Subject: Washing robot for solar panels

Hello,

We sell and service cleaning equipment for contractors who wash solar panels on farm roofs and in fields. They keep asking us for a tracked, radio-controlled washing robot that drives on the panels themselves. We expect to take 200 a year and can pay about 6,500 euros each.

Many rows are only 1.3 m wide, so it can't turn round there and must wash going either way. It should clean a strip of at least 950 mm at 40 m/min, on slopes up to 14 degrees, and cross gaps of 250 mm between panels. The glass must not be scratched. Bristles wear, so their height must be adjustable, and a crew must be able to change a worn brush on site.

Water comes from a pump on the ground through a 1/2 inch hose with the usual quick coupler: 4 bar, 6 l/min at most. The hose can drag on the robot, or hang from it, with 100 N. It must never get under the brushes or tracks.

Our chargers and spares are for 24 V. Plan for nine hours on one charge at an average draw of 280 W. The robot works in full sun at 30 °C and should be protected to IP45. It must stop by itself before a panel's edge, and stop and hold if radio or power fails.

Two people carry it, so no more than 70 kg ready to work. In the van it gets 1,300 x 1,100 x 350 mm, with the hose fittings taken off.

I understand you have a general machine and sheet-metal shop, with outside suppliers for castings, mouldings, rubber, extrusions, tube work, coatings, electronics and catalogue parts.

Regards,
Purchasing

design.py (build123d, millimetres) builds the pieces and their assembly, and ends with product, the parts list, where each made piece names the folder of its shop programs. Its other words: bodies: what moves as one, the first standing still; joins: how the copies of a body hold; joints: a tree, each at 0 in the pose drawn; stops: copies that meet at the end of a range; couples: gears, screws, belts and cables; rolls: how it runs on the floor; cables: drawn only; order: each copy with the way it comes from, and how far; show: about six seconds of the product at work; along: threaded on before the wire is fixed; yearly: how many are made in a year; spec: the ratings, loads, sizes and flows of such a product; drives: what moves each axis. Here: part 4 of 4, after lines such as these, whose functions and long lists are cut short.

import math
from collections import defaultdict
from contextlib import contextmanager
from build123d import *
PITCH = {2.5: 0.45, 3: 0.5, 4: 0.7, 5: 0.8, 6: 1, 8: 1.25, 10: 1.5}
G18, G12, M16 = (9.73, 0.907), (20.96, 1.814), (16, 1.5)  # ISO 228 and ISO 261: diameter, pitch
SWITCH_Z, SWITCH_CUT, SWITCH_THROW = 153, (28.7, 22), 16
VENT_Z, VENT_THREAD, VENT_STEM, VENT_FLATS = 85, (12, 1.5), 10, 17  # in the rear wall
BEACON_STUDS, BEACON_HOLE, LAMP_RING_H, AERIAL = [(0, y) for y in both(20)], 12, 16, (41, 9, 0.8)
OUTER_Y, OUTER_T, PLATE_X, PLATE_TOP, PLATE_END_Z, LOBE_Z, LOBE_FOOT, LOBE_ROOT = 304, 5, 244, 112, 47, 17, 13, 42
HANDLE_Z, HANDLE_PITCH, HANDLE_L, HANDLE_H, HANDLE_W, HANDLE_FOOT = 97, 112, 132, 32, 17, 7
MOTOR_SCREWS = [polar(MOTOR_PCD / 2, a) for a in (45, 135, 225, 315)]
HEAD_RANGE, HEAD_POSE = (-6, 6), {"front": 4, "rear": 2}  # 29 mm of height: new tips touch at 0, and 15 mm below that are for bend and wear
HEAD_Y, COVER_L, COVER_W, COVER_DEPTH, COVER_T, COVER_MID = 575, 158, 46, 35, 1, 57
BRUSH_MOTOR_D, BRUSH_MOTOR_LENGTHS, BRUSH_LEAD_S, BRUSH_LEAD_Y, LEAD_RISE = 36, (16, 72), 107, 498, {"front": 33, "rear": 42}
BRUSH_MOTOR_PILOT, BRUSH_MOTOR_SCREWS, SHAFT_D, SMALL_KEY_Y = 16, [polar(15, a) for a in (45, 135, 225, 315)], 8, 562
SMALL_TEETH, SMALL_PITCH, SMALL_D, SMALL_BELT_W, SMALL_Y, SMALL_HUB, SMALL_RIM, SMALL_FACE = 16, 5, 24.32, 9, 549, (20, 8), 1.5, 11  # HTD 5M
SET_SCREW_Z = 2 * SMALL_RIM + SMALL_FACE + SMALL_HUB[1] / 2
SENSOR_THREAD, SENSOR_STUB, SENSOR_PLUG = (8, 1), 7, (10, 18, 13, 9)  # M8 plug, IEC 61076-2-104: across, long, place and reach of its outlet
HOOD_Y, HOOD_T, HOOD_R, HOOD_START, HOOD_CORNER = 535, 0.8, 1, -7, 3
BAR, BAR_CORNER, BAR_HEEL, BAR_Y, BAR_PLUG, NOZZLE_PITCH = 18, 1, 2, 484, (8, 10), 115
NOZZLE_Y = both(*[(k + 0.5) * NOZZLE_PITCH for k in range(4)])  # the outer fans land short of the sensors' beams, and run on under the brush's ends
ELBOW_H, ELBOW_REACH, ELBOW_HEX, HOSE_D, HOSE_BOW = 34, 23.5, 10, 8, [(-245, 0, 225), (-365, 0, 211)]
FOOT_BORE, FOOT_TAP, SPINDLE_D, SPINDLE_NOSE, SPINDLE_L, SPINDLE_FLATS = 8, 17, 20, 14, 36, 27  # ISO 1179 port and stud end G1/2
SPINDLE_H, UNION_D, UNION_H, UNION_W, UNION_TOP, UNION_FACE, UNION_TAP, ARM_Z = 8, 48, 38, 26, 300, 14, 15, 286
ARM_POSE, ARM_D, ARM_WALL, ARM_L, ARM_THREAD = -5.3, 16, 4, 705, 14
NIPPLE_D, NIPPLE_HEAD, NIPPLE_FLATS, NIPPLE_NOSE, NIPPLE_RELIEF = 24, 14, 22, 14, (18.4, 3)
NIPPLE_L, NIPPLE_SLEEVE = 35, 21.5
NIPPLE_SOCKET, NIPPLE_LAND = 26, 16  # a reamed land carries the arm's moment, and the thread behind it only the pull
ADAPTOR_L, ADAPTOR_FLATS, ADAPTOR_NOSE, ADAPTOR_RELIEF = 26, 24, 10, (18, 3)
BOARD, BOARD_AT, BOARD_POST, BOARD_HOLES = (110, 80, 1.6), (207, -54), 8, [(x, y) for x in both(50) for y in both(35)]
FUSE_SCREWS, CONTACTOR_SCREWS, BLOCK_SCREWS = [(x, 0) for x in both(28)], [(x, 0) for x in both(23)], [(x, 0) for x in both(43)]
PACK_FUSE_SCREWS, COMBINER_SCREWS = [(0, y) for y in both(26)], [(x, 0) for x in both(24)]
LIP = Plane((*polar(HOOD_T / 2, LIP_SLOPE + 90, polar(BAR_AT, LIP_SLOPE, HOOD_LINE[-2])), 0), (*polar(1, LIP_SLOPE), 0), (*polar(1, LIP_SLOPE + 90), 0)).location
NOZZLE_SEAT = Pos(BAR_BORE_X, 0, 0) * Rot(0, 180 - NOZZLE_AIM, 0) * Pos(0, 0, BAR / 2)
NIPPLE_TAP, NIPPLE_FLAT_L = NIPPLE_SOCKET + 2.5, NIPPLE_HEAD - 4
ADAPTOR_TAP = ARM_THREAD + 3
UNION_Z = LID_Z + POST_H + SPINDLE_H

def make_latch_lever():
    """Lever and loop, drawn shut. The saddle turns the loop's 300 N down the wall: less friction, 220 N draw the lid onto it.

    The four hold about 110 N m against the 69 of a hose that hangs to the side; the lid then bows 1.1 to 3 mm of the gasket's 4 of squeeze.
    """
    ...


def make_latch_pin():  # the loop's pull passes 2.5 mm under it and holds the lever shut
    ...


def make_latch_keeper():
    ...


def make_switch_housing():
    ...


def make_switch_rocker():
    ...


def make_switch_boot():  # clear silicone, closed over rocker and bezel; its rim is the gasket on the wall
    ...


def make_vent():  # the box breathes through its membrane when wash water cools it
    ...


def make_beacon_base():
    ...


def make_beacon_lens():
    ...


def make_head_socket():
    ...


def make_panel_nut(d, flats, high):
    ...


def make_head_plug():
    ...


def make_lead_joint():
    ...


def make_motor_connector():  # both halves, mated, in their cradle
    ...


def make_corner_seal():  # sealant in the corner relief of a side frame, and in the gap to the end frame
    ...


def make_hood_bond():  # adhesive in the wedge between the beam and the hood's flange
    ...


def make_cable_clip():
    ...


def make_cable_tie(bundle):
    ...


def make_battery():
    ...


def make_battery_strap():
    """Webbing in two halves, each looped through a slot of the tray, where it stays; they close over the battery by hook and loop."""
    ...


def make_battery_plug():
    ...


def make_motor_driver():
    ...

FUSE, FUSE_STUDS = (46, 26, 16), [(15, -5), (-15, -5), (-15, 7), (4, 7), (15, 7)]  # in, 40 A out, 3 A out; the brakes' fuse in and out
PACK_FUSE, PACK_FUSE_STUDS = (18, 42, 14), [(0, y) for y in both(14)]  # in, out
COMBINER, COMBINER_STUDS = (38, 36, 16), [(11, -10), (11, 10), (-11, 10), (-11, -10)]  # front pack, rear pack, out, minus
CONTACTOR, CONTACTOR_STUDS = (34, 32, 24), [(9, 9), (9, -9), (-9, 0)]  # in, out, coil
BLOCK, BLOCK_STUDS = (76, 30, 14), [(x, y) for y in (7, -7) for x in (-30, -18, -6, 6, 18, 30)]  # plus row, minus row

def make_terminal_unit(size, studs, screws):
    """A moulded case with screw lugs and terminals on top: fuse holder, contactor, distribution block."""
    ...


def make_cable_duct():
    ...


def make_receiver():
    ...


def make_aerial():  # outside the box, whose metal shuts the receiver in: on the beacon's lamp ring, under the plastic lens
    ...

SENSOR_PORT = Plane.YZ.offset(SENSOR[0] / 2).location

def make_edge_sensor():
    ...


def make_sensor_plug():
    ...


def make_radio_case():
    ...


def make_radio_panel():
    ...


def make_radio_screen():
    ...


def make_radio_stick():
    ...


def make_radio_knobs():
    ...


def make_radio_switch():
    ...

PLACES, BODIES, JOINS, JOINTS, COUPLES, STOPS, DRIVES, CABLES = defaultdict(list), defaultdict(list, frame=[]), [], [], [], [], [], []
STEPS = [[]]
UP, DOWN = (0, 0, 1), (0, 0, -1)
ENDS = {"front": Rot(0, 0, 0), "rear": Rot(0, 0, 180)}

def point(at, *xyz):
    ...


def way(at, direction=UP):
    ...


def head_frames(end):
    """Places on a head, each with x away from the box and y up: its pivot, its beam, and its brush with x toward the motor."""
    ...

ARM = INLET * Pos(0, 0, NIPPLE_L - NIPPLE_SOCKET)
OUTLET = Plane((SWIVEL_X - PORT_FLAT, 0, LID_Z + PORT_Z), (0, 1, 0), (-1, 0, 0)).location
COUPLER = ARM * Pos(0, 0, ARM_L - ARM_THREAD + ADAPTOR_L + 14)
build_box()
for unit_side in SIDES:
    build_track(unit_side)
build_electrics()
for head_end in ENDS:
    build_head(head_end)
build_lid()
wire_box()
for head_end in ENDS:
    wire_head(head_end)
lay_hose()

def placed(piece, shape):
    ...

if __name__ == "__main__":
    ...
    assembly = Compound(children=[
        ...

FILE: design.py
        *placed("Latch lever", make_latch_lever()),  # Latch lever
        *placed("Latch pin", make_latch_pin()),  # Latch pin
        *placed("Latch keeper", make_latch_keeper()),  # Latch keeper
        *placed("Switch housing", make_switch_housing()),  # Switch housing
        *placed("Switch rocker", make_switch_rocker()),  # Switch rocker
        *placed("Switch boot", make_switch_boot()),  # Switch boot
        *placed("Vent", make_vent()),  # Vent
        *placed("Vent nut", make_panel_nut(VENT_THREAD[0], VENT_FLATS, 5)),  # Vent nut
        *placed("Beacon base", make_beacon_base()),  # Beacon base
        *placed("Beacon lens", make_beacon_lens()),  # Beacon lens
        *placed("Head socket", make_head_socket()),  # Head socket
        *placed("Socket nut", make_panel_nut(16, 19, 3)),  # Socket nut
        *placed("Head plug", make_head_plug()),  # Head plug
        *placed("Front lead joint", make_lead_joint()),  # Front lead joint
        *placed("Rear lead joint", make_lead_joint()),  # Rear lead joint
        *placed("Motor connector", make_motor_connector()),  # Motor connector
        *placed("Lid connector", make_lead_joint()),  # Lid connector
        *placed("Corner seal", make_corner_seal()),  # Corner seal
        *placed("Hood bond", make_hood_bond()),  # Hood bond
        *placed("Cable clip", make_cable_clip()),  # Cable clip
        *placed("Motor tie", make_cable_tie(BRUSH_MOTOR_D)),  # Motor tie
        *placed("Battery", make_battery()),  # Battery
        *placed("Battery plug", make_battery_plug()),  # Battery plug
        *placed("Battery strap", make_battery_strap()),  # Battery strap
        *placed("Motor driver", make_motor_driver()),  # Motor driver
        *placed("Pack fuse", make_terminal_unit(PACK_FUSE, PACK_FUSE_STUDS, PACK_FUSE_SCREWS)),  # Pack fuse
        *placed("Pack combiner", make_terminal_unit(COMBINER, COMBINER_STUDS, COMBINER_SCREWS)),  # Pack combiner
        *placed("Cable duct", make_cable_duct()),  # Cable duct
        *placed("Fuse holder", make_terminal_unit(FUSE, FUSE_STUDS, FUSE_SCREWS)),  # Fuse holder
        *placed("Contactor", make_terminal_unit(CONTACTOR, CONTACTOR_STUDS, CONTACTOR_SCREWS)),  # Contactor
        *placed("Distribution block", make_terminal_unit(BLOCK, BLOCK_STUDS, BLOCK_SCREWS)),  # Distribution block
        *placed("Receiver", make_receiver()),  # Receiver
        *placed("Aerial", make_aerial()),  # Aerial
        *placed("Edge sensor", make_edge_sensor()),  # Edge sensor
        *placed("Sensor plug", make_sensor_plug()),  # Sensor plug
        *placed("Transmitter case", make_radio_case()),  # Transmitter case
        *placed("Transmitter panel", make_radio_panel()),  # Transmitter panel
        *placed("Transmitter screen", make_radio_screen()),  # Transmitter screen
        *placed("Transmitter stick", make_radio_stick()),  # Transmitter stick
        *placed("Transmitter switch", make_radio_switch()),  # Transmitter switch
        *placed("Transmitter knobs", make_radio_knobs()),  # Transmitter knobs
    ])


# ================================================================ product
def thread(male, size, z0, z1, at=(0, 0)):
    d, pitch = size if isinstance(size, tuple) else (size, PITCH[size])
    return {"male": male, "d": d, "pitch": pitch, "from": [*at, z0], "to": [*at, z1]}


def made(folder, material, finish, **more):
    return {"folder": folder, "material": material, "finish": finish, **more}


def standard(name):
    return {"bought": name, "material": SHEET_SS, "finish": STAINLESS}


def bought(name, material, finish, grams, *threads, **more):
    return {"bought": name, "material": material, "finish": finish, "grams": grams, **({"threads": list(threads)} if threads else {}), **more}


LAMINATE, SHEET_AL, BAR_AL, ACETAL = "phenolic laminate", "aluminium 5052-H32", "aluminium 6061-T6", "acetal (POM)"
SHEET_SS, TURNED_SS, BEARING_STEEL = "stainless steel 304", "stainless steel 303", "stainless steel 420"
WHITE, BLACK_AL, STAINLESS, MIRROR = "white paint", "#1e1f23 anodised", "stainless steel", "polished stainless steel"
TRACK_MOTOR = "brushless planetary gear motor 57 mm, 24 V 150 W, 11:1, 270 rpm, 4.7 N m, Hall sensors, spring-applied brake 1 N m"
TRACK = "timing belt T10, 100 wide, endless, 1060 long, 106 teeth, with guide rib and rough-top cover"
BRUSH_MOTOR = "brushless planetary gear motor 36 mm, 24 V 85 W, 19:1, 320 rpm, 2 N m, Hall sensors, IP65"
ROTARY_UNION = "rotary union for water, brass, two ball bearings 20 x 42 at 24 centres, tilting moment 120 N m, G1/2 spindle and side port, 10 bar"
ELBOW, HOSE_COUPLER = "push-in elbow G1/8 with long stem, 8 mm tube, 10 bar", "quick coupler for 1/2 inch hose"
SWITCH, BEACON = "rocker switch with sealing boot, IP66 to the panel, cut-out 28.7 x 22, 16 A, 24 V", "LED warning beacon, red, 66 mm, 24 V 2 W"
SOCKET, LEAD_JOINT = "sealed circular panel socket M16, 3 x 15 A and 9 signal contacts", "potted cable breakout, one in and three out, no contacts, on an adhesive base"
TOGGLE_LATCH = "corner toggle latch with wire loop and saddle, 80 long, 750 N, stainless, black"
TRANSMITTER = "hand-held radio transmitter, 2.4 GHz, two sticks, with its own cells"

product = {
    "name": "Tracked solar panel washing robot",
    "yearly": 200,
    "pieces": {
        "Floor": made("floor", SHEET_AL, BLACK_AL),
        "Left wall": made("left_wall", LAMINATE, WHITE),
        "Right wall": made("right_wall", LAMINATE, WHITE),
        "Front wall": made("front_wall", LAMINATE, WHITE),
        "Rear wall": made("rear_wall", LAMINATE, WHITE),
        "Lid": made("lid", LAMINATE, WHITE),
        "Lid stiffener": made("lid_stiffener", SHEET_AL, "aluminium"),
        "Side frame": made("side_frame", SHEET_AL, "aluminium"),
        "Frame rib": made("frame_rib", SHEET_AL, "aluminium"),
        "End frame": made("end_frame", SHEET_AL, "aluminium"),
        "Lid gasket": bought("die-cut gasket of very soft closed-cell foam, 534 x 304, 8 wide, 8 high before it is squeezed", "foam", "black foam", 16),
        "Battery tray": made("battery_tray", SHEET_AL, "aluminium"),
        "Battery pad": made("battery_pad", "foam", "black foam"),
        "Front deck": made("front_deck", SHEET_AL, "aluminium"),
        "Rear deck": made("rear_deck", SHEET_AL, "aluminium"),
        "Controller board": made("controller_board", "FR4", "green plastic"),
        "Outer track plate": made("outer_track_plate", BAR_AL, "#34353b anodised"),
        "Inner track plate": made("inner_track_plate", BAR_AL, BLACK_AL),
        "Track spacer": made("track_spacer", BAR_AL, "aluminium"),
        "Road roller": made("road_roller", BAR_AL, "aluminium"),
        "Idler": made("idler", ACETAL, "white plastic"),
        "Wheel axle": made("wheel_axle", TURNED_SS, STAINLESS),
        "Idler axle": made("idler_axle", TURNED_SS, STAINLESS),
        "Stub axle": made("stub_axle", TURNED_SS, STAINLESS),
        "Drive pulley": made("drive_pulley", ACETAL, "white plastic"),
        "Pulley flange": made("pulley_flange", ACETAL, "white plastic"),
        "Drive hub": made("drive_hub", "aluminium 7075-T6", "aluminium"),
        "Seal housing": made("seal_housing", BAR_AL, "aluminium"),
        "Tensioner": made("tensioner", BAR_AL, BLACK_AL),
        "Jack post": made("jack_post", TURNED_SS, STAINLESS),
        "Head bracket": made("head_bracket", SHEET_SS, STAINLESS),
        "Sensor plate": made("sensor_plate", SHEET_SS, STAINLESS),
        "Beam saddle": made("beam_saddle", BAR_AL, "aluminium"),
        "Head beam": made("head_beam", BAR_AL, BLACK_AL),
        "Beam sleeve": made("beam_sleeve", BAR_AL, "aluminium"),
        "Beam plug": made("beam_plug", BAR_AL, "aluminium"),
        "Idle end plate": made("idle_end_plate", SHEET_SS, STAINLESS),
        "Drive end plate": made("drive_end_plate", SHEET_SS, STAINLESS),
        "Left end cover": made("left_end_cover", SHEET_SS, MIRROR),
        "Right end cover": made("right_end_cover", SHEET_SS, MIRROR),
        "Bearing cup": made("bearing_cup", BAR_AL, "aluminium"),
        "Brush stub": made("brush_stub", TURNED_SS, STAINLESS),
        "Brush tube": made("brush_tube", BAR_AL, "aluminium"),
        "Hood": made("hood", SHEET_SS, MIRROR),
        "Spray bar": made("spray_bar", BAR_AL, BLACK_AL),
        "Spray bar plug": made("spray_bar_plug", BAR_AL, BLACK_AL),
        "Motor guard": made("motor_guard", SHEET_AL, "black paint"),
        "Swivel foot": made("swivel_foot", TURNED_SS, STAINLESS),
        "Arm nipple": made("arm_nipple", TURNED_SS, STAINLESS, threads=[thread(False, M16, NIPPLE_L - NIPPLE_LAND, NIPPLE_L - NIPPLE_TAP), thread(True, G12, -NIPPLE_NOSE, -NIPPLE_RELIEF[1])]),
        "Hose arm": made("hose_arm", SHEET_SS, STAINLESS, threads=[thread(True, M16, 0, NIPPLE_SOCKET - NIPPLE_LAND), thread(True, M16, ARM_L, ARM_L - ARM_THREAD)]),
        "Hose adaptor": made("hose_adaptor", TURNED_SS, STAINLESS, threads=[thread(False, M16, 0, ADAPTOR_TAP), thread(True, G12, ADAPTOR_L + ADAPTOR_NOSE, ADAPTOR_L + ADAPTOR_RELIEF[1])]),
        "Heat sink": made("heat_sink", "aluminium 6063-T6", BLACK_AL),
        "Stud collar": made("stud_collar", TURNED_SS, STAINLESS),
        "Deck post": made("deck_post", BAR_AL, "aluminium"),
        "Cap screw M4x8": standard("ISO4762 M4x8"),
        "Cap screw M4x12": standard("ISO4762 M4x12"),
        "Cap screw M4x20": standard("ISO4762 M4x20"),
        "Cap screw M5x16": standard("ISO4762 M5x16"),
        "Button screw M3x6": standard("ISO7380 M3x6"),
        "Button screw M3x8": standard("ISO7380 M3x8"),
        "Button screw M3x14": standard("ISO7380 M3x14"),
        "Button screw M4x10": standard("ISO7380 M4x10"),
        "Lip screw": standard("ISO7380 M2.5x6"),
        "Beam screw": standard("ISO7380 M5x35"),
        "Foot screw": standard("ISO7380 M5x25"),
        "Tension screw": standard("ISO4017 M4x35"),
        "Jack screw": standard("ISO4762 M4x25"),
        "Handle screw": standard("ISO4762 M6x20"),
        "Hub screw": standard("ISO10642 M4x16"),

        "Set screw": standard("ISO4026 M4x5"),
        "Head stud": standard("ISO4017 M10x30"),
        "Track bolt": standard("ISO4017 M10x45"),
        "Nut M4": standard("ISO4032 M4"),
        "Lock nut M5": standard("ISO7040 M5"),
        "Lock nut M6": standard("ISO7040 M6"),
        "Lock nut M8": standard("ISO7040 M8"),
        "Lock nut M10": standard("ISO7040 M10"),
        "Dome nut M8": standard("DIN1587 M8"),
        "Dome nut M10": standard("DIN1587 M10"),
        "Washer M8": standard("ISO7089 M8"),
        "Washer M10": standard("ISO7089 M10"),
        "Stud shim": bought("shim rings 10 x 22, stainless, in steps of 0.1, 1.2 nominal", SHEET_SS, STAINLESS, 2.8),
        "Sealing washer": bought("self-retaining bonded sealing washer M4, 9 x 1.5, stainless with EPDM lip", SHEET_SS, STAINLESS, 0.5),
        "Wheel bearing inner ring": bought("BEARING 6001-2RS", BEARING_STEEL, "steel", 7),
        "Wheel bearing outer ring": bought("BEARING 6001-2RS", BEARING_STEEL, "steel", 15),
        "Hub bearing inner ring": bought("BEARING 6804-2RS", BEARING_STEEL, "steel", 6),
        "Hub bearing outer ring": bought("BEARING 6804-2RS", BEARING_STEEL, "steel", 12),
        "Brush bearing inner ring": bought("BEARING 6000-2RS", BEARING_STEEL, "steel", 6),
        "Brush bearing outer ring": bought("BEARING 6000-2RS", BEARING_STEEL, "steel", 13),
        "Panel rivet": bought("blind rivet 4 x 10, dome, stainless, sealed, grip 4.5 to 6.5", SHEET_SS, STAINLESS, 1.2, set=True),
        "Floor rivet": bought("blind rivet 4 x 8, dome, stainless, sealed, grip 3 to 4.8", SHEET_SS, STAINLESS, 1.1, set=True),
        "Tray rivet": bought("blind rivet 4 x 10, dome, stainless, sealed, grip 4.5 to 6.5", SHEET_SS, STAINLESS, 1.2, set=True),
        "Keeper rivet": bought("blind rivet 4 x 12, dome, stainless, sealed, grip 6.5 to 8.5", SHEET_SS, STAINLESS, 1.4, set=True),
        "Latch rivet": bought("blind rivet 4 x 18, dome, stainless, sealed, black, grip 12 to 14", SHEET_SS, "black paint", 1.9, set=True),
        "Beam rivet": bought("blind rivet 4 x 8, dome, stainless, grip 2.5 to 4.5", SHEET_SS, STAINLESS, 1, set=True),
        "Board post": bought("male-female hexagon standoff M3 x 8 + 4", "brass", "brass", 1.6, thread(True, 3, 0, -4), thread(False, 3, BOARD_POST, 2)),
        "Cover post": bought("male-female hexagon standoff M4 x 30 + 6, stainless", TURNED_SS, STAINLESS, 10, thread(True, 4, 0, -6), thread(False, 4, 30, 20)),
        "Key": bought("parallel key DIN6885 A 4 x 4 x 20, stainless", "stainless steel 316", STAINLESS, 2.4),
        "Pulley key": bought("parallel key DIN6885 A 2 x 2 x 16, stainless", "stainless steel 316", STAINLESS, 0.5),
        "Dowel": standard("ISO2338 4x12"),
        "Spring pin": bought("slotted spring pin ISO 8752 5 x 24, stainless", "stainless spring steel 301", STAINLESS, 2.3),
        "Shaft seal": bought("rotary shaft seal 12 x 22 x 7, type A, nbr", "rubber NBR", "black rubber", 3),
        "Track gearhead": bought(TRACK_MOTOR, "steel", "steel", 850, *[thread(False, 4, 0, -10, p) for p in MOTOR_SCREWS]),
        "Track motor": bought(TRACK_MOTOR, "steel", "black paint", 1250),
        "Track brake": bought(TRACK_MOTOR, "steel", "zinc steel", 400),
        "Track motor shaft": bought(TRACK_MOTOR, "stainless steel 420", "steel", 60),
        "Motor bed": bought("two-part thermally conductive silicone sealant (liquid gap filler), 3.5 W/mK", "silicone", "grey rubber", 70),
        "Track belt": bought(TRACK, "rubber", "#42443f rubber", 950, flexible=True),
        "Handle": bought("bridge handle, 112 between counterbored holes for M6, rated for 350 N", "PA6-GF30", "black plastic", 40),
        "Brush gearhead": bought(BRUSH_MOTOR, SHEET_SS, STAINLESS, 100, *[thread(False, 3, 0, -7, p) for p in BRUSH_MOTOR_SCREWS]),
        "Brush motor": bought(BRUSH_MOTOR, "steel", "black paint", 430),
        "Brush motor shaft": bought(BRUSH_MOTOR, "stainless steel 420", "steel", 15),
        "Brush pulley": bought("timing pulley HTD 5M, 16 teeth, 9 mm belt, bore 8 with keyway", "aluminium 6061", "aluminium", 20,
                               {"male": False, "d": 4, "pitch": PITCH[4], "from": [SHAFT_D / 2, 0, SET_SCREW_Z], "to": [SMALL_HUB[0] / 2, 0, SET_SCREW_Z]}),
        "Brush belt": bought("timing belt round-tooth 5 mm, 9 wide, endless, 310 long, 62 teeth", "rubber", "black rubber", 9.5, flexible=True),
        "Bristle roller": bought("roller brush 130 x 1070, soft 0.2 mm nylon bristles tufted in a 40 mm PVC core", "nylon bristles", "#141414 rubber", 1900, flexible=True),  # only the bristles bend
        "Union spindle": bought(ROTARY_UNION, SHEET_SS, STAINLESS, 140, thread(True, G12, 0, -SPINDLE_NOSE)),
        "Union body": bought(ROTARY_UNION, "brass", "brass", 520,
                             {"male": False, "d": G12[0], "pitch": G12[1], "from": [UNION_FACE, 0, ARM_Z - UNION_Z], "to": [UNION_FACE - UNION_TAP, 0, ARM_Z - UNION_Z]}),
        "Push-in fitting": bought("push-in fitting G1/8, 8 mm tube, straight, 10 bar", "brass", "nickel", 18, thread(True, G18, 0, -5)),
        "Elbow stud": bought(ELBOW, "brass", "brass", 11, thread(True, G18, 0, -6)),
        "Elbow body": bought(ELBOW, "pbt", "black plastic", 6),
        "Elbow collar": bought(ELBOW, "pom", "#1f55c8 plastic", 0.5),
        "Nozzle": bought("flat fan nozzle G1/8 with a turnable tip, 110 degrees, 0.5 l/min at 3 bar", SHEET_SS, STAINLESS, 7, thread(True, G18, 0, -5)),
        "Tap connector": bought("hose tap connector G1/2 with washer and O-ring", "pom", "#e9a27c plastic", 10, thread(False, G12, 0, ADAPTOR_NOSE)),
        "Coupler body": bought(HOSE_COUPLER, "pom", "#77797e plastic", 30),
        "Coupler sleeve": bought(HOSE_COUPLER, "pom", "#62bdf0 plastic", 12),
        "Latch": bought(TOGGLE_LATCH, SHEET_SS, "black paint", 9),
        "Latch lever": bought(TOGGLE_LATCH, SHEET_SS, "black paint", 27),
        "Latch pin": bought(TOGGLE_LATCH, SHEET_SS, "black paint", 0.5),
        "Latch keeper": bought("corner catch plate for toggle latch, 750 N, stainless, black", SHEET_SS, "black paint", 7),
        "Switch housing": bought(SWITCH, "pa66", "#55565a plastic", 11),
        "Switch rocker": bought(SWITCH, "pc", "red plastic", 4),
        "Switch boot": bought(SWITCH, "silicone", "clear", 2.5),
        "Vent": bought("screw-in pressure-equalising vent M12 x 1.5, with O-ring and PTFE membrane, IP68", "pa66", "black plastic", 3, thread(True, VENT_THREAD, 0, -VENT_STEM)),
        "Vent nut": bought("panel nut M12 x 1.5", "pa66", "black plastic", 1, thread(False, VENT_THREAD, 0, 5)),
        "Beacon base": bought(BEACON, "ABS", "#8a1410 plastic", 35, *[thread(True, 4, 0, -8, p) for p in BEACON_STUDS]),
        "Beacon lens": bought(BEACON, "pc", "#e8200f plastic", 22),
        "Head socket": bought(SOCKET, "brass", "nickel", 20, thread(True, (16, 1), 0, -14)),
        "Socket nut": bought("panel nut M16 x 1", "brass", "nickel", 3, thread(False, (16, 1), 0, 3)),
        "Head plug": bought("sealed circular cable plug M16, angled, 3 x 15 A and 9 signal pins", "zinc", "nickel", 35, thread(False, (16, 1), 3, 11)),
        "Front lead joint": bought(LEAD_JOINT, "pa66", "#e6c65a plastic", 6),
        "Rear lead joint": bought(LEAD_JOINT, "pa66", "white plastic", 6),
        "Motor connector": bought("keyed in-line cable connector, 15 x 56, IP67, 3 x 15 A and 5 signal contacts, in an adhesive cradle", "pa66", "black plastic", 22),
        "Lid connector": bought("keyed in-line cable connector, 2 poles and 1 coaxial, with cord grips, on an adhesive base", "pa66", "black plastic", 6),
        "Corner seal": bought("neutral-cure silicone sealant", "silicone", "black rubber", 0.7),
        "Hood bond": bought("two-part toughened epoxy adhesive", "epoxy resin", "black plastic", 2.5),
        "Cable clip": bought("self-adhesive cable clip, 7 mm", "pa66", "white plastic", 0.5),
        "Motor tie": bought("cable tie 3.6 x 200, nylon", "pa66", "white plastic", 0.8, flexible=True),
        "Battery": bought("lithium battery pack 24 V 55 Ah, cased, with folding handle, protection board and thermistor, XT90 socket and charging socket", "ABS", "#2458a8 plastic", 7900),
        "Battery plug": bought("XT90 battery plug, angled, 90 A", "pa66", "yellow plastic", 12),
        "Battery strap": bought("hook-and-loop webbing strap 25 x 700", "fabric", "black fabric", 15, flexible=True),
        "Motor driver": bought("brushless motor driver 24 V, 15 A, 25 A peak, reversing, Hall inputs, current limit", "aluminium", BLACK_AL, 150),
        "Pack fuse": bought("bolt-down fuse holder with cover and 40 A fuse, 32 V", "pa66", "black plastic", 25),
        "Pack combiner": bought("paralleling module for two 24 V packs, 2 x 50 A, current into a pack limited to 5 A", "aluminium", BLACK_AL, 60),
        "Cable duct": bought("self-adhesive trunking 25 x 12.5, 280 long", "PVC", "grey plastic", 28),
        "Fuse holder": bought("fuse holder, three ways, with one 40 A and two 3 A fuses, 32 V", "pa66", "black plastic", 40),
        "Contactor": bought("DC contactor 80 A, coil 24 V 2 W", "pa66", "black plastic", 70),
        "Distribution block": bought("terminal block, 2 poles of 6 ways, 100 A", "pa66", "grey plastic", 90),
        "Receiver": bought("radio receiver 2.4 GHz, 5 V, serial output, with failsafe", "ABS", "black plastic", 15),
        "Aerial": bought("self-adhesive dipole antenna 2.4 GHz, 41 x 9, with coaxial lead", "FR4", "black plastic", 1),
        "Edge sensor": bought("ultrasonic proximity sensor 5 V, 20 to 200 mm, narrow beam, window mode, NPN output, M8 plug, IP67", "pbt", "black plastic", 8,
                              {"male": True, "d": SENSOR_THREAD[0], "pitch": SENSOR_THREAD[1], "from": point(SENSOR_PORT), "to": point(SENSOR_PORT, 0, 0, SENSOR_STUB)}),
        "Sensor plug": bought("sealed circular cable plug M8, angled, 3 poles, 3 A, IP67", "pa66", "black plastic", 4, thread(False, SENSOR_THREAD, 0, SENSOR_STUB)),
        "Transmitter case": bought(TRANSMITTER, "ABS", "#2c2d31 plastic", 360),
        "Transmitter panel": bought(TRANSMITTER, "ABS", "#c3c9d2 plastic", 12),
        "Transmitter screen": bought(TRANSMITTER, "acrylic", "#93ab98 plastic", 6),
        "Transmitter stick": bought(TRANSMITTER, "aluminium", "#8c2a55 paint", 3),
        "Transmitter switch": bought(TRANSMITTER, "brass", "chrome", 2),
        "Transmitter knobs": bought(TRANSMITTER, "ABS", "black plastic", 5),
    },
    "bodies": dict(BODIES),
    "joins": JOINS,
    "joints": JOINTS,
    "stops": STOPS,
    "couples": COUPLES,
    "drives": DRIVES,
    "rolls": {"along": [1, 0, 0], "wheels": [[name, BODIES[name][0]] for name in BODIES if "roller" in name], "driven_by": "right roller 1"},
    "cables": CABLES,
    "order": STEPS[0],
    "show": [
        {"move": {f"{end} head": -pose for end, pose in HEAD_POSE.items()}, "seconds": 0.6},
        {"move": {"power switch": SWITCH_THROW}, "seconds": 0.2},
        {"move": {"front brush motor": 720, "rear brush motor": 720}, "seconds": 0.8, "steady": True},
        {"move": {"right track": -1080, "left track": -1080, "front brush motor": 2880, "rear brush motor": 2880, "hose swivel": 40}, "seconds": 2.4, "steady": True},
        {"move": {"right track": 0, "left track": 0, "front brush motor": 5040, "rear brush motor": 5040, "hose swivel": 180}, "seconds": 2.4, "steady": True},
    ],
    "spec": {
        "grams": 53800, "size": [None, 2 * HEAD_Y, UNION_TOP], "volts": 24, "run_hours": 9, "watts": 280, "ip": 45,
        "loads": [{"on": "Handle-1", "newtons": 350, "way": list(UP), "at": [0, OUTER_Y + HANDLE_H - 5, HANDLE_Z]},  # half of the 70 kg allowed, when it is carried
                  *[{"on": "Hose adaptor-1", "newtons": 100, "way": pull, "at": point(COUPLER, 0, 0, 70)} for pull in (way(ARM), list(DOWN))]],  # 10 kg of hose: dragged, and hanging from the coupler's end
        "flows": [{"of": "water", "bar": 4, "bore": 5, "in": point(COUPLER, 0, 0, 60), "out": point(OUTLET, 0, 0, 15)}]
                 + [{"of": "water", "bar": 4, "bore": 1, "in": point(lip, -15, 0, ELBOW_H), "out": point(lip * Pos(0, NOZZLE_Y[0], -HOOD_T - BAR / 2) * NOZZLE_SEAT, 0, 0, 2)} for lip in (head_frames(end)[1] * LIP for end in ENDS)],
    },
}
